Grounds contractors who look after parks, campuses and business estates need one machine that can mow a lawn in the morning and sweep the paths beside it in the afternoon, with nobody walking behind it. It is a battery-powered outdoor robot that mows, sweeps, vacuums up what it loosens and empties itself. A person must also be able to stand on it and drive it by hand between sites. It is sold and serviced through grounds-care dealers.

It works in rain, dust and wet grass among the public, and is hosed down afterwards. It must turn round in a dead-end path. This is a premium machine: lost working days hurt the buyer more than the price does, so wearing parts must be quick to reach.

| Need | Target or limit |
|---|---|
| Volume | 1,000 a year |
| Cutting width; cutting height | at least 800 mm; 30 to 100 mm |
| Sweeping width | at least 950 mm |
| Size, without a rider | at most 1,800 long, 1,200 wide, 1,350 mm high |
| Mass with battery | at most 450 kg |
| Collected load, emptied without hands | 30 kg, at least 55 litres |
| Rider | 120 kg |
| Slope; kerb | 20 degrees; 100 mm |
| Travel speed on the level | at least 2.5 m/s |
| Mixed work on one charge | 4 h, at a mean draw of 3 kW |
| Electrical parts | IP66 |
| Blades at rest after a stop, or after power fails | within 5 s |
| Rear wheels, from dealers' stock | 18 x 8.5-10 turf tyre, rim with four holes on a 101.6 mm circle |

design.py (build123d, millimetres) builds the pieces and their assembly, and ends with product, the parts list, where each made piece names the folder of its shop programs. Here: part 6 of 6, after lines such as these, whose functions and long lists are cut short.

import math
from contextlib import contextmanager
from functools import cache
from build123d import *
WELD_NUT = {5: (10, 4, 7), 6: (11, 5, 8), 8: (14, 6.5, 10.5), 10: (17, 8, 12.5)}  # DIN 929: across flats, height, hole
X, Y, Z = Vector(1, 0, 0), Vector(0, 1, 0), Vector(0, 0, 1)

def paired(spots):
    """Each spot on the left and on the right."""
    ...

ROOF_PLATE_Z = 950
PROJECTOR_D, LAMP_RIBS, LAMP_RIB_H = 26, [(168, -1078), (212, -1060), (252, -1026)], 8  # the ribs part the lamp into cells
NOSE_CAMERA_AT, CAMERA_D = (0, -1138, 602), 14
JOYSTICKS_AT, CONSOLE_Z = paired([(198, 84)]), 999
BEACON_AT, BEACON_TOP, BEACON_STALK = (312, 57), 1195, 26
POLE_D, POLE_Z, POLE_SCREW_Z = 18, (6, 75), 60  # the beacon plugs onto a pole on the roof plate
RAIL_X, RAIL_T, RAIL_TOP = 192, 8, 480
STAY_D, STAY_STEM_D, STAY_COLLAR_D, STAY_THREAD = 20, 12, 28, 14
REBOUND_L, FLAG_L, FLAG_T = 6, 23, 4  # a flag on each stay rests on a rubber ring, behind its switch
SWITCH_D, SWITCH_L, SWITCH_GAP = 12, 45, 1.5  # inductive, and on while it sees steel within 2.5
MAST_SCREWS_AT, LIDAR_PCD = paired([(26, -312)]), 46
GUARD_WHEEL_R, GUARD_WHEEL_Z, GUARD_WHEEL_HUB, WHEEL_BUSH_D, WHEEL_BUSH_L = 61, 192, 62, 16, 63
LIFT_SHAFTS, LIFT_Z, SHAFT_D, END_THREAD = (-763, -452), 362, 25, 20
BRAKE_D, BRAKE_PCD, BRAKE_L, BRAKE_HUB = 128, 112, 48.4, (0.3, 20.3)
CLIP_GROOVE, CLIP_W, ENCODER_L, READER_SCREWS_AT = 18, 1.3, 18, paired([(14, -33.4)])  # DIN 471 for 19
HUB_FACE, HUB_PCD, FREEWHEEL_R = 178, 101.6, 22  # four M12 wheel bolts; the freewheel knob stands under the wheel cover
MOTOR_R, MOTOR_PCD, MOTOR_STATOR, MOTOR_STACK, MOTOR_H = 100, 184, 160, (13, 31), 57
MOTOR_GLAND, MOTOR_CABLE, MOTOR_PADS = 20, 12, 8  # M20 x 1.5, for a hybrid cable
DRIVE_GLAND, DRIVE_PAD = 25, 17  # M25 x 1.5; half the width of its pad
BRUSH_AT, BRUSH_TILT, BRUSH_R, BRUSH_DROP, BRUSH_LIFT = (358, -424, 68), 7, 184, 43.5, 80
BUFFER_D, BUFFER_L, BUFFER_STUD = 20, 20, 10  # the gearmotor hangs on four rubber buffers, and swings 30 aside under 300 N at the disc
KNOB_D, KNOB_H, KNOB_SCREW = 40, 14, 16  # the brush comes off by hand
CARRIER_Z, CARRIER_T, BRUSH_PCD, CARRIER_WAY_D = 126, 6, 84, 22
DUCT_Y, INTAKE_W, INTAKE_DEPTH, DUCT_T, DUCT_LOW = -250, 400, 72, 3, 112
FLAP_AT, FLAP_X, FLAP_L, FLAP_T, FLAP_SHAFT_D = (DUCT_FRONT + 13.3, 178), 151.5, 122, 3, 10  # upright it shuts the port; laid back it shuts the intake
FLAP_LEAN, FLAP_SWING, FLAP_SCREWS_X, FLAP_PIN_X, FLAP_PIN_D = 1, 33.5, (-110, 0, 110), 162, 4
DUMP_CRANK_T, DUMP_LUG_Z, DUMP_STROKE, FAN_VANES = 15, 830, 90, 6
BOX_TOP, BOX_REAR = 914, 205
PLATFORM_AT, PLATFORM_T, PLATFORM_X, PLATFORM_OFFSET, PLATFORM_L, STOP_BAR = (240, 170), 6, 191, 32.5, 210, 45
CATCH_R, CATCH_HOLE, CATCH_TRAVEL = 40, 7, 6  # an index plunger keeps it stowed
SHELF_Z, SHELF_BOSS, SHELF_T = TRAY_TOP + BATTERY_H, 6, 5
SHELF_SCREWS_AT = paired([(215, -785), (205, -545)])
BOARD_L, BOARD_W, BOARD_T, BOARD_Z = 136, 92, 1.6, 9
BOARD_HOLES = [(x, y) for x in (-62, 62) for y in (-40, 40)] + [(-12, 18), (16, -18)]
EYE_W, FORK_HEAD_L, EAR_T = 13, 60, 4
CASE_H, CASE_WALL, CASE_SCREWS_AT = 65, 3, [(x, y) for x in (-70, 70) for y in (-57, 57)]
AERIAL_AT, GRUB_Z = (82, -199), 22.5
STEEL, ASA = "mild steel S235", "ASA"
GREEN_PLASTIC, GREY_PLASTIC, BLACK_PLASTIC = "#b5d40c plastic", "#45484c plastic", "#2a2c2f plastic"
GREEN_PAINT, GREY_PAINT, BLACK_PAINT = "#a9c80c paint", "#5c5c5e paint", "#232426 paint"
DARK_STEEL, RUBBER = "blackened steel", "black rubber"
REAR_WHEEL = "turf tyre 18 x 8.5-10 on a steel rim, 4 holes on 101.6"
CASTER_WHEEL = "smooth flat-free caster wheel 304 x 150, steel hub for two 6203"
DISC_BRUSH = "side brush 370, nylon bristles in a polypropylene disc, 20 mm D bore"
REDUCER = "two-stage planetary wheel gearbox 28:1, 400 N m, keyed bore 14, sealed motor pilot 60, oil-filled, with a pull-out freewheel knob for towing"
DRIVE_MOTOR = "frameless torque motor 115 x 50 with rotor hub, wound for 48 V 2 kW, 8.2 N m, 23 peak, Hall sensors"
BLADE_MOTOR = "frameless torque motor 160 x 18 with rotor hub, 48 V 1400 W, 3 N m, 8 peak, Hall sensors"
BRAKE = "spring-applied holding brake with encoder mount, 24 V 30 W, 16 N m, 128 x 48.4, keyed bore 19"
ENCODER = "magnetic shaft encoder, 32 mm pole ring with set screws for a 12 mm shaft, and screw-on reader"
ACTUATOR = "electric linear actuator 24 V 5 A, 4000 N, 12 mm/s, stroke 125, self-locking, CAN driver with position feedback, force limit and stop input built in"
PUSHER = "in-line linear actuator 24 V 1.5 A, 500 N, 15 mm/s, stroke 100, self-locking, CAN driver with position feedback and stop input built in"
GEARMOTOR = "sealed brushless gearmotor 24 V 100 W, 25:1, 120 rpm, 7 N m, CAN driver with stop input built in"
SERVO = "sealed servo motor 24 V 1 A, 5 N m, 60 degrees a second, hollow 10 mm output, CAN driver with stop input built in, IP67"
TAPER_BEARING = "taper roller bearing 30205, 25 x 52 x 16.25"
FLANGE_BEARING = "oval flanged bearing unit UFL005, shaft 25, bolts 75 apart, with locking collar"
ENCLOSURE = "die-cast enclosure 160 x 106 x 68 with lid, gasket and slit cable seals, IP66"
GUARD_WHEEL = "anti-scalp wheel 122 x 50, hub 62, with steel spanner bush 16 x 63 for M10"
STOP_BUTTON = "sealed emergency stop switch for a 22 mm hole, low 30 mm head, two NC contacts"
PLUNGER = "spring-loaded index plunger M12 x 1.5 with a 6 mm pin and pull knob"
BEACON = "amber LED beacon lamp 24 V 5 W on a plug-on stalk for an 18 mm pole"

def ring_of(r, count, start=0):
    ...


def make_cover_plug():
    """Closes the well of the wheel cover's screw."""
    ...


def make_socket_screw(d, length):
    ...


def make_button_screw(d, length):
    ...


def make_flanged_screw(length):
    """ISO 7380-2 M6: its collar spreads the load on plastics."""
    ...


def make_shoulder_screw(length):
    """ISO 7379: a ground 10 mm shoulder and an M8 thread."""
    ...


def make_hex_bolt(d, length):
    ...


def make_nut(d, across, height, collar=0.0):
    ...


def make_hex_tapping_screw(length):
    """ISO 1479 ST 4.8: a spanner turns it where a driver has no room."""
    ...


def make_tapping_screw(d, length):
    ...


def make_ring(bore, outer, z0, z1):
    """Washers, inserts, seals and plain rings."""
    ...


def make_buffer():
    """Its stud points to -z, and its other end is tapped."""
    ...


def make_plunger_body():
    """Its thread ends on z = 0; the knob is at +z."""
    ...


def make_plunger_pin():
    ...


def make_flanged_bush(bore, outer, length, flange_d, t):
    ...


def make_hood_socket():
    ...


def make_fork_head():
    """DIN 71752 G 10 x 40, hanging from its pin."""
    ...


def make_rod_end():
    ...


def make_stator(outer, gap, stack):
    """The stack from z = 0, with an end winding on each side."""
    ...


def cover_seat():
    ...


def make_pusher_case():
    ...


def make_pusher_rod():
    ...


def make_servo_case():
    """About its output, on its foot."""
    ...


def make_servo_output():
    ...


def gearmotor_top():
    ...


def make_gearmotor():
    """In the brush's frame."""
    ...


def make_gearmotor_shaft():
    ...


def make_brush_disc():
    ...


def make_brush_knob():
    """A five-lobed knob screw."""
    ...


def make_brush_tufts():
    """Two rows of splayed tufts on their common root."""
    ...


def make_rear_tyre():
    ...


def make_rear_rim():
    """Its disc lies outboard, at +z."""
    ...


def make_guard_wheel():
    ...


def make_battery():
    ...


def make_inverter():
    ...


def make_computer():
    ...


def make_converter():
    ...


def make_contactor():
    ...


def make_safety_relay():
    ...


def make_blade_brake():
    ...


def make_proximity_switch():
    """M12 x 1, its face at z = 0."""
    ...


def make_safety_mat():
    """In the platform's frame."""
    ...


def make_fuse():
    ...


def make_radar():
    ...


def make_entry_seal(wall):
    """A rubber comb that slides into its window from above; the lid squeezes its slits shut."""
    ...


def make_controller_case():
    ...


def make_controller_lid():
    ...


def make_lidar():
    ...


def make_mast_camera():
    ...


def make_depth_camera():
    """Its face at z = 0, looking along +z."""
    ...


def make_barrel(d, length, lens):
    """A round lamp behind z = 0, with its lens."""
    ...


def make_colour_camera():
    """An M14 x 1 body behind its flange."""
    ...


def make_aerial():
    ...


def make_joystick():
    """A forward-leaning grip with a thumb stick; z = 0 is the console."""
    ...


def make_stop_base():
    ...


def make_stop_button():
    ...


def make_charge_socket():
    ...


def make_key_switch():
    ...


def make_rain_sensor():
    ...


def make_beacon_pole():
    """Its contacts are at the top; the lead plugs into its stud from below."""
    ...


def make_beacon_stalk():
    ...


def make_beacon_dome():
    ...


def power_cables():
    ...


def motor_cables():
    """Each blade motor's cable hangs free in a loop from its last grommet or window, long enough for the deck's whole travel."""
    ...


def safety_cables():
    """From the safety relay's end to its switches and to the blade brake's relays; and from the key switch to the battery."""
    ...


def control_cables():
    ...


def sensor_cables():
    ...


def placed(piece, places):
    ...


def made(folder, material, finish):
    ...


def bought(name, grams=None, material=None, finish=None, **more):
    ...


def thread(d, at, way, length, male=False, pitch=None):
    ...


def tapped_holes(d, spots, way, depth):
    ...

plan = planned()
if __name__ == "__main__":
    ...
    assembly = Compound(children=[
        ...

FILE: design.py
        *placed(make_stator(MOTOR_STATOR - 0.04, 122, MOTOR_STACK[1] - MOTOR_STACK[0]), plan.at["Motor stator"]),  # Motor stator
        *placed(make_shoulder_screw(16), plan.at["Shoulder screw 10x16"]),  # Shoulder screw 10x16
        *placed(make_shoulder_screw(20), plan.at["Shoulder screw 10x20"]),  # Shoulder screw 10x20
        *placed(make_shoulder_screw(30), plan.at["Shoulder screw 10x30"]),  # Shoulder screw 10x30
        *placed(make_shoulder_screw(40), plan.at["Shoulder screw 10x40"]),  # Shoulder screw 10x40
        *placed(make_nut(12, 18, 6), plan.at["Thin nut M12"]),  # Thin nut M12
        *placed(make_plunger_body(), plan.at["Index plunger"]),  # Index plunger
        *placed(make_plunger_pin(), plan.at["Index plunger pin"]),  # Index plunger pin
        *placed(make_proximity_switch(), plan.at["Proximity switch"]),  # Proximity switch
        *placed(make_nut(12, 17, 4), plan.at["Switch nut M12"]),  # Switch nut M12
        *placed(make_safety_mat(), plan.at["Safety mat"]),  # Safety mat
        *placed(make_guard_wheel(), plan.at["Guard wheel"]),  # Guard wheel
        *placed(make_ring(10.3, WHEEL_BUSH_D, -WHEEL_BUSH_L / 2, WHEEL_BUSH_L / 2), plan.at["Guard wheel bush"]),  # Guard wheel bush
        *placed(make_ring(10.5, 20, 0, 2), plan.at["Washer M10"]),  # Washer M10
        *placed(make_ring(13, 24, 0, 2.5), plan.at["Washer M12"]),  # Washer M12
        *placed(make_rod_end(), plan.at["Rod end"]),  # Rod end
        *placed(make_nut(10, 16, 5), plan.at["Thin nut M10"]),  # Thin nut M10
        *placed(make_fork_head(), plan.at["Fork head"]),  # Fork head
        *placed(make_flanged_bush(16.06, 18, 12, 24, 1), plan.at["Guide bush"]),  # Guide bush
        *placed(make_flanged_bush(FLAP_SHAFT_D + 0.06, FLAP_SHAFT_D + 2, 4, 18, 1), plan.at["Flap bush"]),  # Flap bush
        *placed(make_servo_case(), plan.at["Flap servo"]),  # Flap servo
        *placed(make_servo_output(), plan.at["Flap servo output"]),  # Flap servo output
        *placed(make_pusher_case(), plan.at["Brush actuator case"]),  # Brush actuator case
        *placed(make_pusher_rod(), plan.at["Brush actuator rod"]),  # Brush actuator rod
        *placed(make_gearmotor(), plan.at["Brush gearmotor"]),  # Brush gearmotor
        *placed(make_gearmotor_shaft(), plan.at["Brush gearmotor shaft"]),  # Brush gearmotor shaft
        *placed(make_brush_disc(), plan.at["Brush disc"]),  # Brush disc
        *placed(make_brush_tufts(), plan.at["Brush tufts"]),  # Brush tufts
        *placed(make_buffer(), plan.at["Brush buffer"]),  # Brush buffer
        *placed(make_brush_knob(), plan.at["Brush knob"]),  # Brush knob
        *placed(make_barrel(PROJECTOR_D, 46, 5), plan.at["Projector"]),  # Projector
        *placed(make_colour_camera(), plan.at["Colour camera"]),  # Colour camera
        *placed(make_nut(14, 17, 2.5), plan.at["Panel nut M14"]),  # Panel nut M14
        *placed(make_depth_camera(), plan.at["Depth camera"]),  # Depth camera
        *placed(make_hex_tapping_screw(19), plan.at["Hex tapping screw 4.8x19"]),  # Hex tapping screw 4.8x19
        *placed(make_inverter(), plan.at["Inverter"]),  # Inverter
        *placed(make_blade_brake(), plan.at["Blade brake"]),  # Blade brake
        *placed(make_flanged_screw(12), plan.at["Flanged screw M6x12"]),  # Flanged screw M6x12
        *placed(make_hex_tapping_screw(16), plan.at["Hex tapping screw 4.8x16"]),  # Hex tapping screw 4.8x16
        *placed(make_ring(5, 6, -8, 0), plan.at["Insert M5x8"]),  # Insert M5x8
        *placed(make_barrel(CAMERA_D, 24, 2), plan.at["Tail lamp"]),  # Tail lamp
        *placed(make_rear_rim(), plan.at["Rear rim"]),  # Rear rim
        *placed(make_rear_tyre(), plan.at["Rear tyre"]),  # Rear tyre
        *placed(make_radar(), plan.at["Radar"]),  # Radar
        *placed(make_ring(STAY_STEM_D + 0.2, 24, 0, REBOUND_L), plan.at["Bumper buffer"]),  # Bumper buffer
        *placed(make_battery(), plan.at["Battery"]),  # Battery
        *placed(make_computer(), plan.at["Computer"]),  # Computer
        *placed(make_converter(), plan.at["Converter"]),  # Converter
        *placed(make_contactor(), plan.at["Contactor"]),  # Contactor
        *placed(make_safety_relay(), plan.at["Safety relay"]),  # Safety relay
        *placed(make_fuse(), plan.at["Main fuse"]),  # Main fuse
        *placed(make_controller_case(), plan.at["Controller case"]),  # Controller case
        *placed(make_entry_seal("Rear"), plan.at["Rear entry seal"]),  # Rear entry seal
        *placed(make_entry_seal("Front"), plan.at["Front entry seal"]),  # Front entry seal
        *placed(make_entry_seal("Feed"), plan.at["Feed entry seal"]),  # Feed entry seal
        *placed(make_controller_lid(), plan.at["Controller lid"]),  # Controller lid
        *placed(make_lidar(), plan.at["Lidar"]),  # Lidar
        *placed(make_mast_camera(), plan.at["Mast camera"]),  # Mast camera
        *placed(make_hood_socket(), plan.at["Hood socket"]),  # Hood socket
        *placed(make_cover_plug(), plan.at["Cover plug"]),  # Cover plug
        *placed(make_aerial(), plan.at["Aerial"]),  # Aerial
        *placed(make_joystick(), plan.at["Joystick"]),  # Joystick
        *placed(make_stop_base(), plan.at["Stop switch"]),  # Stop switch
        *placed(make_stop_button(), plan.at["Stop button"]),  # Stop button
        *placed(make_key_switch(), plan.at["Key switch"]),  # Key switch
        *placed(make_rain_sensor(), plan.at["Rain sensor"]),  # Rain sensor
        *placed(make_charge_socket(), plan.at["Charge socket"]),  # Charge socket
        *placed(make_nut(22, 27, 3), plan.at["Panel nut M22"]),  # Panel nut M22
        *placed(make_nut(32, 38, 5), plan.at["Panel nut M32"]),  # Panel nut M32
        *placed(make_flanged_screw(16), plan.at["Flanged screw M6x16"]),  # Flanged screw M6x16

        *placed(make_beacon_pole(), plan.at["Beacon pole"]),  # Beacon pole
        *placed(make_beacon_stalk(), plan.at["Beacon stalk"]),  # Beacon stalk
        *placed(make_beacon_dome(), plan.at["Beacon dome"]),  # Beacon dome
        *placed(make_hex_bolt(8, 16), plan.at["Hex bolt M8x16"]),  # Hex bolt M8x16
        *placed(make_hex_bolt(6, 16), plan.at["Hex bolt M6x16"]),  # Hex bolt M6x16
        *placed(make_hex_bolt(10, 20), plan.at["Hex bolt M10x20"]),  # Hex bolt M10x20
        *placed(make_socket_screw(5, 90), plan.at["Socket screw M5x90"]),  # Socket screw M5x90
        *placed(make_socket_screw(6, 55), plan.at["Socket screw M6x55"]),  # Socket screw M6x55
        *placed(make_socket_screw(3, 12), plan.at["Socket screw M3x12"]),  # Socket screw M3x12
        *placed(make_socket_screw(4, 10), plan.at["Socket screw M4x10"]),  # Socket screw M4x10
        *placed(make_socket_screw(4, 14), plan.at["Socket screw M4x14"]),  # Socket screw M4x14
        *placed(make_socket_screw(8, 45), plan.at["Socket screw M8x45"]),  # Socket screw M8x45
        *placed(make_hex_bolt(12, 200), plan.at["Hex bolt M12x200"]),  # Hex bolt M12x200
        *placed(make_button_screw(10, 25), plan.at["Button screw M10x25"]),  # Button screw M10x25
        *placed(make_socket_screw(6, 30), plan.at["Socket screw M6x30"]),  # Socket screw M6x30
        *placed(make_button_screw(5, 14), plan.at["Button screw M5x14"]),  # Button screw M5x14
        *placed(make_button_screw(6, 12), plan.at["Button screw M6x12"]),  # Button screw M6x12
        *placed(make_hex_bolt(8, 25), plan.at["Hex bolt M8x25"]),  # Hex bolt M8x25
        *placed(make_hex_bolt(8, 110), plan.at["Hex bolt M8x110"]),  # Hex bolt M8x110
        *placed(make_hex_bolt(10, 25), plan.at["Hex bolt M10x25"]),  # Hex bolt M10x25
        *placed(make_socket_screw(5, 8), plan.at["Socket screw M5x8"]),  # Socket screw M5x8
        *placed(make_hex_bolt(10, 90), plan.at["Hex bolt M10x90"]),  # Hex bolt M10x90
        *placed(make_button_screw(10, 90), plan.at["Button screw M10x90"]),  # Button screw M10x90
        *placed(make_hex_bolt(10, 150), plan.at["Hex bolt M10x150"]),  # Hex bolt M10x150
        *placed(make_socket_screw(6, 12), plan.at["Socket screw M6x12"]),  # Socket screw M6x12
        *placed(make_hex_bolt(8, 20), plan.at["Hex bolt M8x20"]),  # Hex bolt M8x20
        *placed(make_button_screw(5, 20), plan.at["Button screw M5x20"]),  # Button screw M5x20
        *placed(make_tapping_screw(2.9, 9.5), plan.at["Tapping screw 2.9x9.5"]),  # Tapping screw 2.9x9.5
        *placed(make_tapping_screw(3.5, 13), plan.at["Tapping screw 3.5x13"]),  # Tapping screw 3.5x13
        *placed(make_socket_screw(5, 12), plan.at["Socket screw M5x12"]),  # Socket screw M5x12
        *placed(make_socket_screw(5, 10), plan.at["Socket screw M5x10"]),  # Socket screw M5x10
        *placed(make_tapping_screw(4.8, 32), plan.at["Tapping screw 4.8x32"]),  # Tapping screw 4.8x32
        *placed(make_hex_bolt(12, 20), plan.at["Hex bolt M12x20"]),  # Hex bolt M12x20
        *placed(make_socket_screw(8, 16), plan.at["Socket screw M8x16"]),  # Socket screw M8x16
        *placed(make_socket_screw(5, 16), plan.at["Socket screw M5x16"]),  # Socket screw M5x16
        *placed(make_tapping_screw(2.9, 13), plan.at["Tapping screw 2.9x13"]),  # Tapping screw 2.9x13
        *placed(make_socket_screw(8, 20), plan.at["Socket screw M8x20"]),  # Socket screw M8x20
        *placed(make_socket_screw(3, 6), plan.at["Socket screw M3x6"]),  # Socket screw M3x6
        *placed(make_button_screw(6, 10), plan.at["Button screw M6x10"]),  # Button screw M6x10
    ])

    spin = {"left brush": 720, "right brush": 720, "fan": -1440}
    product = {
        "name": "PUDU GT3 mowing and sweeping robot",
        "yearly": 1000,
        "pieces": {
            "Rail": made("rail", STEEL, BLACK_PAINT),
            "Axle web": made("axle_web", STEEL, BLACK_PAINT),
            "Stop bar": made("stop_bar", STEEL, BLACK_PAINT),
            "Switch tab": made("switch_tab", STEEL, BLACK_PAINT),
            "Tray": made("tray", STEEL, BLACK_PAINT),
            "Cross plate": made("cross_plate", STEEL, BLACK_PAINT),
            "Pivot plate": made("pivot_plate", STEEL, BLACK_PAINT),
            "Pivot yoke": made("pivot_yoke", STEEL, BLACK_PAINT),
            "Yoke rib": made("yoke_rib", STEEL, BLACK_PAINT),
            "Front bulkhead": made("front_bulkhead", STEEL, BLACK_PAINT),
            "Cheek": made("cheek", STEEL, BLACK_PAINT),
            "Box bulkhead": made("box_bulkhead", STEEL, BLACK_PAINT),
            "Inlet spout": made("inlet_spout", STEEL, BLACK_PAINT),
            "Box pan": made("box_pan", STEEL, BLACK_PAINT),
            "Left corner stay": made("left_corner_stay", STEEL, BLACK_PAINT),
            "Right corner stay": made("right_corner_stay", STEEL, BLACK_PAINT),
            "Left rear panel": made("left_rear_panel", STEEL, BLACK_PAINT),
            "Right rear panel": made("right_rear_panel", STEEL, BLACK_PAINT),
            "Roof plate": made("roof_plate", STEEL, BLACK_PAINT),
            "Grip socket": made("grip_socket", STEEL, BLACK_PAINT),
            "Actuator lug": made("actuator_lug", STEEL, BLACK_PAINT),
            "Lug rib": made("lug_rib", STEEL, BLACK_PAINT),
            "Lift shaft": made("lift_shaft", STEEL, BLACK_PAINT),
            "Fork lever": made("fork_lever", STEEL, BLACK_PAINT),
            "Tie lever": made("tie_lever", STEEL, BLACK_PAINT),
            "Lift crank": made("lift_crank", STEEL, DARK_STEEL),
            "Crank hub": made("crank_hub", STEEL, DARK_STEEL),
            "Tie bar": made("tie_bar", STEEL, DARK_STEEL),
            "Beam top": made("beam_top", STEEL, GREY_PAINT),
            "Beam front": made("beam_front", STEEL, GREY_PAINT),
            "Beam rear": made("beam_rear", STEEL, GREY_PAINT),
            "Beam bottom": made("beam_bottom", STEEL, GREY_PAINT),
            "Beam boss": made("beam_boss", STEEL, GREY_PAINT),
            "Pivot tube": made("pivot_tube", STEEL, GREY_PAINT),
            "Stem tube": made("stem_tube", STEEL, GREY_PAINT),
            "Pivot pin": made("pivot_pin", "steel C45", DARK_STEEL),
            "Drive housing": made("drive_housing", "aluminium A380", BLACK_PAINT),
            "Drive shaft": made("drive_shaft", "steel C45", DARK_STEEL),
            "Drive shield": made("drive_shield", STEEL, DARK_STEEL),
            "Brake cover": made("brake_cover", "PA6-GF30", BLACK_PLASTIC),
            "Left fork half": made("left_fork_half", STEEL, GREY_PAINT),
            "Right fork half": made("right_fork_half", STEEL, GREY_PAINT),
            "Fork gusset": made("fork_gusset", STEEL, GREY_PAINT),
            "Fork doubler": made("fork_doubler", STEEL, GREY_PAINT),
            "Stem": made("stem", "alloy steel 42CrMo4", GREY_PAINT),
            "Axle sleeve": made("axle_sleeve", STEEL, DARK_STEEL),
            "Axle spacer": made("axle_spacer", STEEL, DARK_STEEL),
            "Stem cap": made("stem_cap", STEEL, DARK_STEEL),
            "Left corner guard": made("left_corner_guard", "foam", BLACK_PLASTIC),
            "Right corner guard": made("right_corner_guard", "foam", BLACK_PLASTIC),
            "Duct back": made("duct_back", STEEL, BLACK_PAINT),
            "Duct wall": made("duct_wall", STEEL, BLACK_PAINT),
            "Outlet tube": made("outlet_tube", STEEL, BLACK_PAINT),
            "Duct front": made("duct_front", STEEL, BLACK_PAINT),
            "Port seal": made("port_seal", "foam", RUBBER),
            "Port collar": made("port_collar", STEEL, BLACK_PAINT),
            "Port floor": made("port_floor", STEEL, BLACK_PAINT),
            "Port flange": made("port_flange", STEEL, BLACK_PAINT),
            "Servo wall": made("servo_wall", STEEL, BLACK_PAINT),
            "Intake flap": made("intake_flap", STEEL, BLACK_PAINT),
            "Flap shaft": made("flap_shaft", STEEL, "zinc steel"),
            "Front curtain": made("front_curtain", "rubber EPDM", RUBBER),
            "Curtain bar": made("curtain_bar", STEEL, DARK_STEEL),
            "Rear curtain": made("rear_curtain", "rubber EPDM", RUBBER),
            "Side curtain": made("side_curtain", "rubber EPDM", RUBBER),
            "Fan plate": made("fan_plate", STEEL, BLACK_PAINT),
            "Fan hatch": made("fan_hatch", STEEL, BLACK_PAINT),
            "Scroll": made("scroll", STEEL, BLACK_PAINT),
            "Fan post": made("fan_post", STEEL, BLACK_PAINT),
            "Motor base": made("motor_base", "aluminium A380", BLACK_PAINT),
            "Motor shaft": made("motor_shaft", "steel C45", DARK_STEEL),
            "Motor housing": made("motor_housing", "aluminium A380", BLACK_PAINT),
            "Fan hub": made("fan_hub", STEEL, BLACK_PAINT),
            "Fan disc": made("fan_disc", STEEL, BLACK_PAINT),
            "Fan vane": made("fan_vane", STEEL, BLACK_PAINT),
            "Mouth seal": made("mouth_seal", "foam", RUBBER),
            "Box shell": made("box_shell", STEEL, BLACK_PAINT),
            "Box side": made("box_side", STEEL, BLACK_PAINT),
            "Box doubler": made("box_doubler", STEEL, BLACK_PAINT),
            "Box sill": made("box_sill", STEEL, BLACK_PAINT),
            "Box lip": made("box_lip", "rubber EPDM", RUBBER),
            "Dump shaft": made("dump_shaft", STEEL, BLACK_PAINT),
            "Dump crank": made("dump_crank", STEEL, DARK_STEEL),
            "Platform": {**made("platform", STEEL, BLACK_PAINT), "threads": [thread(12, (PLATFORM_X, CATCH_R, 0), -X, PLATFORM_T, False, 1.5)]},
            "Platform pin": made("platform_pin", STEEL, DARK_STEEL),
            "Deck top": made("deck_top", STEEL, BLACK_PAINT),
            "Deck skirt": made("deck_skirt", STEEL, GREEN_PAINT),
            "Discharge chute": made("discharge_chute", STEEL, BLACK_PAINT),
            "Chute ramp": made("chute_ramp", STEEL, BLACK_PAINT),
            "Chute plate": made("chute_plate", STEEL, BLACK_PAINT),
            "Deck baffle": made("deck_baffle", STEEL, GREEN_PAINT),
            "Deck scoop": made("deck_scoop", STEEL, GREEN_PAINT),
            "Middle baffle": made("middle_baffle", STEEL, GREEN_PAINT),
            "Front baffle": made("front_baffle", STEEL, GREEN_PAINT),
            "Outer cheek": made("outer_cheek", STEEL, GREEN_PAINT),
            "Inner cheek": made("inner_cheek", STEEL, GREEN_PAINT),
            "Nose cheek": made("nose_cheek", STEEL, GREEN_PAINT),
            "Clevis half": made("clevis_half", STEEL, BLACK_PAINT),
            "Drag lug": made("drag_lug", STEEL, BLACK_PAINT),
            "Blade hub": made("blade_hub", STEEL, DARK_STEEL),
            "Blade": made("blade", "alloy steel 42CrMo4", BLACK_PAINT),
            "Right blade": made("right_blade", "alloy steel 42CrMo4", BLACK_PAINT),
            "Drag link": made("drag_link", STEEL, DARK_STEEL),
            "Brush bracket": made("brush_bracket", STEEL, BLACK_PAINT),
            "Brush carrier": made("brush_carrier", STEEL, BLACK_PAINT),
            "Guide rod": made("guide_rod", "steel C45", DARK_STEEL),
            "Brush post": made("brush_post", STEEL, "zinc steel"),
            "Shield": made("shield", ASA, GREY_PLASTIC),
            "Nose": made("nose", ASA, GREY_PLASTIC),
            "Light board": made("light_board", "FR4", "white plastic"),
            "Light bar": made("light_bar", "PC", "#f7fbff plastic"),
            "Left reflector": made("left_reflector", "PC", "#c9cdd2 plastic"),
            "Left headlamp lens": made("left_headlamp_lens", "PC", "clear"),
            "Right reflector": made("right_reflector", "PC", "#c9cdd2 plastic"),
            "Right headlamp lens": made("right_headlamp_lens", "PC", "clear"),
            "Left fender": made("left_fender", "PP", BLACK_PLASTIC),
            "Left side panel": made("left_side_panel", ASA, GREY_PLASTIC),
            "Left guard": made("left_guard", ASA, GREEN_PLASTIC),
            "Guard mesh": made("guard_mesh", "aluminium 5052-H32", "#8b8d8e paint"),
            "Left corner panel": made("left_corner_panel", ASA, GREY_PLASTIC),
            "Left tail lens": made("left_tail_lens", "PC", "#e3170d plastic"),
            "Wheel cover": made("wheel_cover", ASA, GREY_PLASTIC),
            "Right fender": made("right_fender", "PP", BLACK_PLASTIC),
            "Right side panel": made("right_side_panel", ASA, GREY_PLASTIC),
            "Right guard": made("right_guard", ASA, GREEN_PLASTIC),
            "Right corner panel": made("right_corner_panel", ASA, GREY_PLASTIC),
            "Right tail lens": made("right_tail_lens", "PC", "#e3170d plastic"),
            "Bumper": made("bumper", STEEL, GREEN_PAINT),
            "Bumper stay": made("bumper_stay", STEEL, BLACK_PAINT),
            "Bumper guide": made("bumper_guide", STEEL, BLACK_PAINT),
            "Bumper flag": made("bumper_flag", STEEL, DARK_STEEL),
            "Bumper spring": made("bumper_spring", "spring steel", DARK_STEEL),
            "Radar housing": made("radar_housing", ASA, GREY_PLASTIC),
            "Radar cover": made("radar_cover", ASA, GREY_PLASTIC),
            "Shelf": made("shelf", STEEL, BLACK_PAINT),
            "Controller board": made("controller_board", "FR4", "green plastic"),
            "Mast": made("mast", STEEL, BLACK_PAINT),
            "Hood": made("hood", ASA, GREEN_PLASTIC),
            "Roof": made("roof", ASA, BLACK_PLASTIC),
            "Pedestal window": made("pedestal_window", "acrylic", "#55595e plastic"),
            "Weld nut M8": bought("hexagon weld nut DIN 929 M8", 6, STEEL, BLACK_PAINT, threads=tapped_holes(8, [(0, 0, -0.7)], Z, WELD_NUT[8][1] + 0.7)),
            "Weld nut M5": bought("hexagon weld nut DIN 929 M5", 2, STEEL, BLACK_PAINT, threads=tapped_holes(5, [(0, 0, -0.7)], Z, WELD_NUT[5][1] + 0.7)),
            "Weld nut M10": bought("hexagon weld nut DIN 929 M10", 10, STEEL, BLACK_PAINT, threads=tapped_holes(10, [(0, 0, -0.7)], Z, WELD_NUT[10][1] + 0.7)),
            "Tray grommet": bought("split rubber grommet for a 60 mm hole, 6 mm panel", 7, "rubber", RUBBER, flexible=True),
            "Rail grommet": bought("split rubber grommet for a 34 mm hole, 8 mm panel", 5, "rubber", RUBBER, flexible=True),
            "Carrier grommet": bought("push-in rubber grommet for a 22 mm hole, 6 mm panel", 2, "rubber", RUBBER, flexible=True),
            "Side edge trim": bought("rubber edge trim for 3 mm sheet, cut to the side window", 17, "rubber", RUBBER, flexible=True),
            "Front edge trim": bought("rubber edge trim for 3 mm sheet, cut to the front window", 14, "rubber", RUBBER, flexible=True),
            "Roof edge trim": bought("rubber edge trim for 6 mm sheet, cut to the roof window", 12, "rubber", RUBBER, flexible=True),
            "Bearing flange": bought(FLANGE_BEARING, 130, "zinc", GREY_PAINT),
            "Bearing insert": bought(FLANGE_BEARING, 90, "steel", "steel", threads=tapped_holes(5, [(0, 19, GRUB_Z)], -Y, 6.5)),
            "Set screw M5x6": bought("ISO4026 M5x6"),
            "Set screw M6x10": bought("ISO4026 M6x10"),
            "Large washer M10": bought("large washer M10, 10.5 x 30 x 2.5", 12, "steel", DARK_STEEL),
            "Shoulder screw 10x10": bought("shoulder screw ISO 7379 10 x 10, M8", 25, "steel", DARK_STEEL, threads=[thread(8, (0, 0, -10), -Z, 13, True)]),
            "Thin nut M8": bought("ISO4035 M8", finish=DARK_STEEL),
            "Spring pin": bought("slotted spring pin ISO 8752 10 x 40", 15, "spring steel", DARK_STEEL),
            "Shear pin": bought("slotted spring pin ISO 8752 5 x 12", 1.1, "spring steel", DARK_STEEL),
            "Flap pin": bought("slotted spring pin ISO 8752 4 x 18", 1.1, "spring steel", DARK_STEEL),
            "Actuator case": bought(ACTUATOR, 2300, "aluminium", BLACK_PAINT),
            "Actuator rod": bought(ACTUATOR, 420, "steel", "steel"),
            "Lock nut M10": bought("ISO7040 M10"),
            "Lock nut M8": bought("ISO7040 M8"),
            "Weld nut M6": bought("hexagon weld nut DIN 929 M6", 3, STEEL, BLACK_PAINT, threads=tapped_holes(6, [(0, 0, -0.7)], Z, WELD_NUT[6][1] + 0.7)),
            "Pivot bush": bought("flanged plain bush 25 x 28 x 21.5, flange 35, bronze with graphite pockets", 27, "phosphor bronze", "bronze"),
            "Platform bush": bought("flanged plain bush 20 x 23 x 8, flange 30, bronze with graphite pockets", 11, "phosphor bronze", "bronze"),
            "Drive stator": bought(DRIVE_MOTOR, 1470, "steel", "copper"),
            "Gland M20": bought("brass cable gland M20 x 1.5 with O-ring, cable 7 to 13 mm, IP68", 38, "brass", "zinc steel", threads=[thread(MOTOR_GLAND, (0, 0, 0), -Z, 6, True, 1.5)]),
            "Gland M25": bought("brass cable gland M25 x 1.5 with O-ring, cable 11 to 17 mm, IP68", 62, "brass", "zinc steel", threads=[thread(DRIVE_GLAND, (0, 0, 0), -Z, 6, True, 1.5)]),
            "Drive rotor": bought(DRIVE_MOTOR, 1090, "steel", "steel"),
            "Bearing 6204 inner ring": bought("sealed ball bearing 6204-2RS C3, 20 x 47 x 14", 42, "steel", "steel"),
            "Bearing 6204 outer ring": bought("sealed ball bearing 6204-2RS C3, 20 x 47 x 14", 64, "steel", "steel"),
            "Bearing 6004 inner ring": bought("sealed ball bearing 6004-2RS C3, 20 x 42 x 12", 28, "steel", "steel"),
            "Bearing 6004 outer ring": bought("sealed ball bearing 6004-2RS C3, 20 x 42 x 12", 41, "steel", "steel"),
            "Shield O-ring": bought("ORING 115x1.5", material="rubber NBR"),
            "Wave washer": bought("wave spring washer 34 x 41.4 x 0.4 for a 42 mm bearing, free height 3.5, 100 N at 2", 1.4, "spring steel", DARK_STEEL, flexible=True),
            "Drive seal": bought("rotary shaft seal 20 x 40 x 7, type A, nbr", 9, "rubber NBR", RUBBER),
            "Sun key": bought("round-ended shaft key 5 x 5 x 16 to DIN 6885", 2.9, "steel C45", "steel"),
            "Brake key": bought("round-ended shaft key 6 x 6 x 14 to DIN 6885", 3.6, "steel C45", "steel"),
            "Brake": bought(BRAKE, 2340, "steel", "steel", threads=tapped_holes(3, [(*p, BRAKE_L) for p in READER_SCREWS_AT], -Z, 8)),
            "Brake disc": bought(BRAKE, 255, "steel", "steel"),
            "Circlip": bought("shaft circlip DIN 471 19 x 1.2, groove 18 x 1.3", 1.2, "spring steel", DARK_STEEL, flexible=True),
            "Encoder reader": bought(ENCODER, 32, "zinc", "zinc"),
            "Encoder ring": bought(ENCODER, 70, "steel", "steel", threads=[thread(3, way * 11 + Z * 14, -way, 5) for way in (X, Y)]),
            "Set screw M3x5": bought("ISO4026 M3x5"),
            "Cover O-ring": bought("ORING 136x2", material="rubber NBR"),
            "Gland M12": bought("brass cable gland M12 x 1.5 with O-ring, cable 3 to 6.5 mm, IP68", 15, "brass", "zinc steel", threads=[thread(12, (0, 0, 0), -Z, 6, True, 1.5)]),
            "Panel nut M12": bought("thin panel nut M12x1.5, hexagon 15, 2.8 thick, brass", 2.3, "brass", "zinc steel", threads=[thread(12, (0, 0, 0), Z, 2.8, False, 1.5)]),
            "Reducer sun": bought(REDUCER, 110, "steel", "steel"),
            "Reducer carrier": bought(REDUCER, 6300, "steel", "steel", threads=tapped_holes(12, [(*p, -RAIL_T - HUB_FACE) for p in ring_of(HUB_PCD / 2, 4, 45)], Z, 17) + tapped_holes(8, [(0, 0, cover_seat())], Z, 18)),
            "Reducer case": bought(REDUCER, 6100, "cast iron", BLACK_PAINT),
            "Reducer bearing": bought(REDUCER, 370, "steel", "steel"),
            "Reducer seal": bought(REDUCER, 22, "rubber NBR", RUBBER),
            "Reducer O-ring": bought(REDUCER, 0.8, "rubber NBR", RUBBER),
            "Freewheel knob": bought(REDUCER, 12, "steel", "zinc steel"),
            "Taper bearing cup": bought(TAPER_BEARING, 50, "steel", "steel"),
            "Taper bearing cone": bought(TAPER_BEARING, 100, "steel", "steel"),
            "Stem seal": bought("rotary shaft seal 40 x 52 x 7, type A, nbr", 10, "rubber NBR", RUBBER),
            "Caster rim": bought(CASTER_WHEEL, 1700, "steel", GREEN_PAINT),
            "Caster tyre": bought(CASTER_WHEEL, 3300, "rubber", RUBBER),
            "Bearing 6203 inner ring": bought("sealed ball bearing 6203-2RS, 17 x 40 x 12", 26, "steel", "steel"),
            "Bearing 6203 outer ring": bought("sealed ball bearing 6203-2RS, 17 x 40 x 12", 39, "steel", "steel"),
            "Lock nut M12": bought("ISO7040 M12"),
            "Stem shim": bought("shim ring 25 x 35 x 0.5, steel, DIN 988", 1.9, "steel", "steel"),
            "Felt ring": bought("self-adhesive felt sealing ring 54 x 61 x 2.5", 0.6, "felt", RUBBER),
            "Spacer M6": bought("aluminium round spacer M6 x 20, plain, outside 12", 4.4, "aluminium", "aluminium"),
            "Spacer M10": bought("polyamide round spacer M10 x 4, plain, outside 18", 0.8, "PA6", BLACK_PLASTIC),
            "Large washer M6": bought("large or penny washer ISO7093 M6, 18 x 1.6, zinc steel", 2.8, "steel", "zinc steel"),
            "Large washer M5": bought("large or penny washer ISO7093 M5, 15 x 1.2, zinc steel", 1.5, "steel", "zinc steel"),
            "Motor seal": bought("rotary shaft seal 25 x 40 x 7, type A, nbr", 8, "rubber NBR", RUBBER),
            "Motor rotor": bought(BLADE_MOTOR, 890, "steel", "steel"),
            "Bearing 6205 inner ring": bought("sealed ball bearing 6205-2RS C3, 25 x 52 x 15", 51, "steel", "steel"),
            "Bearing 6205 outer ring": bought("sealed ball bearing 6205-2RS C3, 25 x 52 x 15", 77, "steel", "steel"),
            "Motor O-ring": bought("ORING 160x1.5", material="rubber NBR"),
            "Motor stator": bought(BLADE_MOTOR, 1450, "steel", "copper"),
            "Shoulder screw 10x16": bought("shoulder screw ISO 7379 10 x 16, M8", 28, "steel", DARK_STEEL, threads=[thread(8, (0, 0, -16), -Z, 13, True)]),
            "Shoulder screw 10x20": bought("shoulder screw ISO 7379 10 x 20, M8", 30, "steel", DARK_STEEL, threads=[thread(8, (0, 0, -20), -Z, 13, True)]),
            "Shoulder screw 10x30": bought("shoulder screw ISO 7379 10 x 30, M8", 36, "steel", DARK_STEEL, threads=[thread(8, (0, 0, -30), -Z, 13, True)]),
            "Shoulder screw 10x40": bought("shoulder screw ISO 7379 10 x 40, M8", 42, "steel", DARK_STEEL, threads=[thread(8, (0, 0, -40), -Z, 13, True)]),
            "Thin nut M12": bought("ISO4035 M12x1.5"),
            "Index plunger": bought(PLUNGER, 16, "steel", "zinc steel", threads=[thread(12, (0, 0, 19), -Z, 19, True, 1.5)]),
            "Index plunger pin": bought(PLUNGER, 16, "steel", BLACK_PLASTIC),
            "Proximity switch": bought("inductive safety proximity switch M12 x 1 x 45, switches at 2.5 mm, 24 V, IP67", 28, "brass", "zinc steel", threads=[thread(SWITCH_D, (0, 0, 0), -Z, SWITCH_L, True, 1)]),
            "Switch nut M12": bought("thin panel nut M12x1, hexagon 17, 4 thick, brass", 4.5, "brass", "zinc steel", threads=[thread(12, (0, 0, 0), Z, 4, False, 1)]),
            "Safety mat": bought("pressure-sensitive safety mat switch 280 x 140 x 8, self-adhesive, 24 V, IP67", 380, "rubber NBR", RUBBER),
            "Guard wheel": bought(GUARD_WHEEL, 250, "PA6", GREY_PLASTIC),
            "Guard wheel bush": bought(GUARD_WHEEL, 58, "steel", "zinc steel"),
            "Washer M10": bought("ISO7089 M10"),
            "Washer M12": bought("ISO7089 M12"),
            "Rod end": bought("rod end M10, male, right-hand, bore 10, with spacers to 30", 80, "steel", DARK_STEEL, threads=[thread(10, (0, 0, 48), -Z, 28, True)]),
            "Thin nut M10": bought("ISO4035 M10"),
            "Fork head": bought("fork head DIN 71752 G 10 x 40, M10", 115, "steel", DARK_STEEL, threads=tapped_holes(10, [(0, 0, -FORK_HEAD_L)], Z, 20)),
            "Guide bush": bought("flanged plain bush 16 x 18 x 12, flange 24, plastic", 1.3, "acetal (POM)", BLACK_PLASTIC),
            "Flap bush": bought("flanged plain bush 10 x 12 x 4, flange 18, plastic", 0.4, "acetal (POM)", BLACK_PLASTIC),
            "Flap servo": bought(SERVO, 340, "aluminium", BLACK_PAINT),
            "Flap servo output": bought(SERVO, 38, "steel", "steel"),
            "Brush actuator case": bought(PUSHER, 650, "aluminium", BLACK_PAINT),
            "Brush actuator rod": bought(PUSHER, 250, "steel", DARK_STEEL, threads=tapped_holes(10, [(0, 0, 0)], Z, END_THREAD)),
            "Brush gearmotor": bought(GEARMOTOR, 2300, "aluminium", GREY_PAINT, threads=tapped_holes(6, [(*p, gearmotor_top()) for p in ring_of(BRUSH_PCD / 2, 4, 45)], -Z, 12)),
            "Brush gearmotor shaft": bought(GEARMOTOR, 150, "steel", "steel", threads=tapped_holes(10, [(0, 0, 0)], Z, 20)),
            "Brush disc": bought(DISC_BRUSH, 620, "PP", BLACK_PLASTIC),
            "Brush tufts": bought(DISC_BRUSH, 280, "PA6", BLACK_PLASTIC),
            "Brush buffer": bought("rubber buffer 20 x 20, 40 Shore A, stud M6 x 10 and tapped M6", 16, "rubber NR", RUBBER, threads=[thread(6, (0, 0, 0), -Z, BUFFER_STUD, True), thread(6, (0, 0, BUFFER_L), -Z, 7)]),
            "Brush knob": bought("low star knob screw 40, M10 x 16, with a locking patch", 32, "PA6-GF30", BLACK_PLASTIC, threads=[thread(10, (0, 0, 0), -Z, KNOB_SCREW, True)]),
            "Projector": bought("LED projector lamp 26 mm, 24 V 3 W, IP67", 45, "aluminium", "#ffffff plastic"),
            "Colour camera": bought("colour camera, M14 x 1 body with sealing flange, 12 V 1 W, IP67", 12, "aluminium", "#141517 paint", threads=[thread(14, (0, 0, 0), -Z, 30, True, 1)]),
            "Panel nut M14": bought("thin panel nut M14x1, hexagon 17, 2.5 thick, brass", 2.3, "brass", "zinc steel", threads=[thread(14, (0, 0, 0), Z, 2.5, False, 1)]),
            "Depth camera": bought("stereo depth camera 12 V 3 W, IP67", 130, "aluminium", "#141517 paint"),
            "Hex tapping screw 4.8x19": bought("hexagon head tapping screw ISO 1479 ST 4.8 x 19", 3, "steel", "zinc steel", threads=[thread(4.8, (0, 0, 0), -Z, 19, True, -1.6)]),
            "Inverter": bought("brushless motor inverter 48 V 100 A peak, regenerative, CAN, safe stop input, IP67", 850, "aluminium", BLACK_PAINT),
            "Blade brake": bought("dynamic brake unit for three 48 V motors: normally closed relays, coils 24 V 4 W, and resistors for 3 x 1.5 kJ, IP67", 800, "aluminium", BLACK_PAINT),
            "Flanged screw M6x12": bought("flanged button head screw ISO 7380-2 M6 x 12", 5, "steel", DARK_STEEL, threads=[thread(6, (0, 0, 0), -Z, 12, True)]),
            "Hex tapping screw 4.8x16": bought("hexagon head tapping screw ISO 1479 ST 4.8 x 16", 3, "steel", "zinc steel", threads=[thread(4.8, (0, 0, 0), -Z, 16, True, -1.6)]),
            "Insert M5x8": bought("INSERT M5x8"),
            "Tail lamp": bought("LED lamp 14 mm, red, 24 V 1 W, IP67", 8, "PC", "#e3170d plastic"),
            "Rear rim": bought(REAR_WHEEL, 4300, "steel", BLACK_PAINT),
            "Rear tyre": bought(REAR_WHEEL, 6200, "rubber", RUBBER),
            "Radar": bought("radar sensor 77 GHz, 12 V 4 W, IP67", 190, "PBT-GF30", BLACK_PLASTIC),
            "Bumper buffer": bought("rubber stop ring 12 x 24 x 6, 80 Shore A", 2.5, "rubber EPDM", RUBBER),
            "Battery": bought("lithium iron phosphate battery 51.2 V 254 Ah, 13 kWh, IP67, with protection board, CAN, thermistors, charge fuse, a charge contactor that the plug's pilot closes, and a pack contactor that a key loop closes", 110000, "steel", BLACK_PAINT, threads=tapped_holes(6, [(x, y, SHELF_Z + SHELF_BOSS) for x, y in SHELF_SCREWS_AT], -Z, 12)),
            "Computer": bought("fanless perception computer 24 V 60 W with RTK receiver, inertial unit and radio, IP67", 1900, "aluminium", BLACK_PAINT),
            "Converter": bought("DC-DC converter 48 V to 24 V 30 A, IP67", 750, "aluminium", "aluminium"),
            "Contactor": bought("main contactor 48 V 300 A, coil 24 V, mirror contact, in a two-pole distribution box 220 x 120 x 85 with precharge and MIDI fuses: two 80 A, four 40 A, and one 20 A ahead of the contactor", 2100, "PA6-GF30", BLACK_PLASTIC),
            "Safety relay": bought("programmable safety relay 24 V 3 W, eight two-channel inputs, one instant and one delayed 6 A output, CAN, IP67", 260, "PA6-GF30", "#e8c21a plastic"),
            "Main fuse": bought("fuse 250 A 80 V in a covered holder", 160, "PA6-GF30", BLACK_PLASTIC),
            "Controller case": bought(ENCLOSURE, 480, "aluminium", "aluminium", threads=tapped_holes(3, [(*p, BOARD_Z) for p in BOARD_HOLES], -Z, 6) + tapped_holes(4, [(*p, CASE_H) for p in CASE_SCREWS_AT], -Z, 10)),
            "Rear entry seal": bought(ENCLOSURE, 11, "rubber EPDM", RUBBER),
            "Front entry seal": bought(ENCLOSURE, 8, "rubber EPDM", RUBBER),
            "Feed entry seal": bought(ENCLOSURE, 2, "rubber EPDM", RUBBER),
            "Controller lid": bought(ENCLOSURE, 160, "aluminium", "aluminium"),
            "Lidar": bought("3D lidar sensor 12 V 8 W, 150 m, IP67", 290, "aluminium", "#2f4a48 paint", threads=tapped_holes(4, [(*p, 0) for p in ring_of(LIDAR_PCD / 2, 3, 270)], Z, 9)),
            "Mast camera": bought("colour and depth camera 12 V 3 W, IP67", 140, "aluminium", BLACK_PAINT, threads=tapped_holes(4, paired([(16, 0, 0)]), Z, 9)),
            "Hood socket": bought("push-in rubber socket for a 15 mm peg, 20 mm hole, 3 mm panel", 2, "rubber", RUBBER),
            "Cover plug": bought("tapered plastic hole plug for a 20 mm hole", 1, "LDPE", BLACK_PLASTIC),
            "Aerial": bought("GNSS patch aerial, self-adhesive", 60, "ABS", BLACK_PLASTIC),
            "Joystick": bought("control grip with Hall thumb stick, 24 V, M22 steel neck, IP67", 350, "PA6-GF30", BLACK_PLASTIC, threads=[thread(22, (0, 0, 0), -Z, CONSOLE_Z - ROOF_PLATE_Z - 5, True, 1.5)]),
            "Stop switch": bought(STOP_BUTTON, 45, "PA6", BLACK_PLASTIC, threads=[thread(22, (0, 0, 0), -Z, 16, True, 1.5)]),
            "Stop button": bought(STOP_BUTTON, 8, "PA6", "#e3170d plastic"),
            "Key switch": bought("sealed key switch for a 22 mm hole, 60 V 2 A, key removable when off", 55, "zinc", BLACK_PAINT, threads=[thread(22, (0, 0, 0), -Z, 16, True, 1.5)]),
            "Rain sensor": bought("rain sensor for a 22 mm hole, 24 V, switching output, IP67", 30, "PC", BLACK_PLASTIC, threads=[thread(22, (0, 0, 0), -Z, 16, True, 1.5)]),
            "Charge socket": bought("charging socket 60 V 120 A with pilot and plug-detect contacts and cap, M32, IP67", 120, "PA6-GF30", BLACK_PLASTIC, threads=[thread(32, (0, 0, 0), -Z, 16, True, 1.5)]),
            "Panel nut M22": bought("thin panel nut M22x1.5, hexagon 27, 3 thick, brass", 7, "brass", "zinc steel", threads=[thread(22, (0, 0, 0), Z, 3, False, 1.5)]),
            "Panel nut M32": bought("panel nut M32 x 1.5", 18, "brass", "zinc steel", threads=[thread(32, (0, 0, 0), Z, 5, False, 1.5)]),
            "Flanged screw M6x16": bought("flanged button head screw ISO 7380-2 M6 x 16", 6, "steel", DARK_STEEL, threads=[thread(6, (0, 0, 0), -Z, 16, True)]),
            "Beacon pole": bought("plug-on beacon pole 18 mm with two contacts and a lead socket, stud M10", 70, "aluminium", BLACK_PAINT, threads=[thread(10, (0, 0, 0), -Z, 14, True)]),
            "Beacon stalk": bought(BEACON, 300, "aluminium", BLACK_PAINT, threads=tapped_holes(5, [(0, BEACON_STALK / 2, POLE_SCREW_Z)], -Y, 4)),
            "Beacon dome": bought(BEACON, 60, "PC", "#ffc23d plastic"),
            "Hex bolt M8x16": bought("ISO4017 M8x16", finish=DARK_STEEL),
            "Hex bolt M6x16": bought("ISO4017 M6x16"),
            "Hex bolt M10x20": bought("ISO4017 M10x20", finish=DARK_STEEL),
            "Socket screw M5x90": bought("ISO4762 M5x90"),
            "Socket screw M6x55": bought("ISO4762 M6x55"),
            "Socket screw M3x12": bought("ISO4762 M3x12"),
            "Socket screw M4x10": bought("ISO4762 M4x10"),
            "Socket screw M4x14": bought("ISO4762 M4x14"),
            "Socket screw M8x45": bought("ISO4762 M8x45"),
            "Hex bolt M12x200": bought("ISO4017 M12x200"),
            "Button screw M10x25": bought("ISO7380 M10x25", finish=DARK_STEEL),
            "Socket screw M6x30": bought("ISO4762 M6x30"),
            "Button screw M5x14": bought("ISO7380 M5x14"),
            "Button screw M6x12": bought("ISO7380 M6x12"),
            "Hex bolt M8x25": bought("ISO4017 M8x25"),
            "Hex bolt M8x110": bought("ISO4017 M8x110"),
            "Hex bolt M10x25": bought("ISO4017 M10x25"),
            "Socket screw M5x8": bought("ISO4762 M5x8"),
            "Hex bolt M10x90": bought("ISO4017 M10x90"),
            "Button screw M10x90": bought("ISO7380 M10x90"),
            "Hex bolt M10x150": bought("ISO4017 M10x150"),
            "Socket screw M6x12": bought("ISO4762 M6x12"),
            "Hex bolt M8x20": bought("ISO4017 M8x20"),
            "Button screw M5x20": bought("ISO7380 M5x20", finish=DARK_STEEL),
            "Tapping screw 2.9x9.5": bought("TAPPING 2.9x9.5"),
            "Tapping screw 3.5x13": bought("TAPPING 3.5x13"),
            "Socket screw M5x12": bought("ISO4762 M5x12"),
            "Socket screw M5x10": bought("ISO4762 M5x10"),
            "Tapping screw 4.8x32": bought("TAPPING 4.8x32"),
            "Hex bolt M12x20": bought("ISO4017 M12x20"),
            "Socket screw M8x16": bought("ISO4762 M8x16", finish=DARK_STEEL),
            "Socket screw M5x16": bought("ISO4762 M5x16"),
            "Tapping screw 2.9x13": bought("TAPPING 2.9x13", finish=DARK_STEEL),
            "Socket screw M8x20": bought("ISO4762 M8x20"),
            "Socket screw M3x6": bought("ISO4762 M3x6"),
            "Button screw M6x10": bought("ISO7380 M6x10"),
        },
        "bodies": plan.bodies,

        "joins": plan.joins,
        "joints": plan.joints,
        "loops": plan.loops,
        "stops": plan.stops,
        "couples": plan.couples,
        "springs": plan.springs,
        "bends": [["Port seal-1", "Chute plate-1"], ["Port seal-1", "Discharge chute-1"]],  # the chute's end squeezes the foam as the deck comes down
        "drives": plan.drives,
        "tools": [{"on": "Box shell-1", "at": [0, -20, 700], "payload_kg": 30}],  # 60 litres of wet clippings
        "rolls": {"along": [0, -1, 0], "wheels": [["left wheel", "Rear tyre-1"], ["right wheel", "Rear tyre-2"], ["left caster wheel", "Caster tyre-1"], ["right caster wheel", "Caster tyre-2"]]},
        # Key switch: it closes the battery's own contactor. With the key out, nothing outside the pack is live and nothing drains it.
        # 51.2 V rail: battery, 250 A fuse and contactor on 70 mm2. Six inverters hang on it by hybrid cables with CAN and the stop line:
        #   two for the wheel motors (52 A rated, 100 A peak; 80 A fuse, 2 x 16 mm2 in, 3 x 10 mm2 out), three for the blade motors (28 A) and one for the fan (25 A; 40 A fuse, 2 x 6 mm2 in, 3 x 4 mm2 out).
        #   Each motor's cable also carries its Hall lines and thermistor: 17 mm in an M25 gland for a wheel, 12 mm in an M20 gland for a blade or the fan.
        # 24 V rail: converter, 30 A, fed from the 20 A way ahead of the contactor (2 x 4 mm2), into the controller board (2 x 6 mm2).
        #   The board gives fused 24 V and CAN to the computer, the safety relay, both brush gearmotors (4.2 A), both brush actuators (1.5 A), the lift and dump actuators (5 A), the flap's servo (1 A) and the grips, and reads the rain sensor;
        #   its MOSFETs switch the contactor's coil, both wheel brakes (1.25 A; their cables bring the encoders back), head, tail and bar lamps and the beacon. The coils are clamped at 30 V, so that they drop fast.
        # Stop circuit: the safety relay reads both contacts of the stop button, both bumper switches, the rider's mat, the stowed switch, the contactor's mirror contact, the computer's guard field and the charging socket's plug detect, each by its own lead.
        #   It draws 3.3 A through a 5 A fuse and a plug of 7 A a contact; each brake has a 2 A fuse behind it. It doesn't reset while the mirror contact shows a welded contactor, or while a charging plug is in.
        #   Lidar, radar and depth cameras slow the machine to 0.3 m/s within 1.5 m of anything, and their guard field trips the relay 0.2 m ahead of the casters; the bumper backs them up.
        #   It trips on the button, on the bumper, when the rider leaves the mat in hand control, or when someone steps on it in automatic work; the box swings only with the platform stowed.
        #   Its instant output feeds the wheel brakes and the stop input of every inverter, brush motor, actuator and servo: the brakes close, and the inverters brake the blades (0.010 kg m2) into the battery at 8 N m, in 0.6 s.
        #   Its delayed output holds the contactor and the blade brake's relays for 1 s more. Whenever these lose power, the relays short each blade motor through resistors, which stop it within 3 s.
        # 12 V: from the computer, over each sensor's own cable, for cameras, radar and lidar; the aerial has a coaxial lead.
        # Charging: two 35 mm2 cores lead from the socket to the battery's charge fuse and charge contactor. The plug's pilot makes last and breaks first, and holds that contactor:
        #   the socket is dead without a plug, and the plug never parts under load. The battery reports to the computer over CAN.
        "cables": power_cables() + motor_cables() + control_cables() + safety_cables() + sensor_cables(),
        "order": plan.order,
        "show": [{"light": True, "seconds": 0.3},
                 {"move": {"roll": 600, **spin}, "seconds": 1.6, "steady": True},
                 {"move": {"left brush lift": 48, "right brush lift": 48, "deck lift": 38, "intake flap": FLAP_SWING}, "seconds": 0.9},
                 {"move": {"roll": 1200, "middle blade": -1440, "left blade": -1440, "right blade": 1440, "fan": -2880}, "seconds": 1.6, "steady": True},
                 {"move": {"deck lift": 0, "intake flap": 0}, "seconds": 0.5},
                 {"move": {"left brush lift": BRUSH_LIFT, "right brush lift": BRUSH_LIFT, "dump": DUMP_STROKE}, "seconds": 1.2},
                 {"move": {"dump": 0}, "seconds": 0.8}],
        "carries": [{"on": ["Platform-1"], "newtons": 1180}],
        "spec": {"size": [1602, 1085, 1203], "grams": 450000, "volts": 51.2, "watts": 3000, "ip": 66, "run_hours": 4,  # the width is over the brushes
                 "mates": [["Reducer carrier-1", "PCD 101.6"]],
                 "flows": [{"of": "air", "bar": 0.02, "in": [0, DUCT_Y - INTAKE_DEPTH / 2, DUCT_LOW + 30], "out": [0, BOX_REAR - 8, 660]}]},  # 0.33 m3/s: 17 m/s in the chute's mouth, 24 in the riser, 28 in the outlet
    }
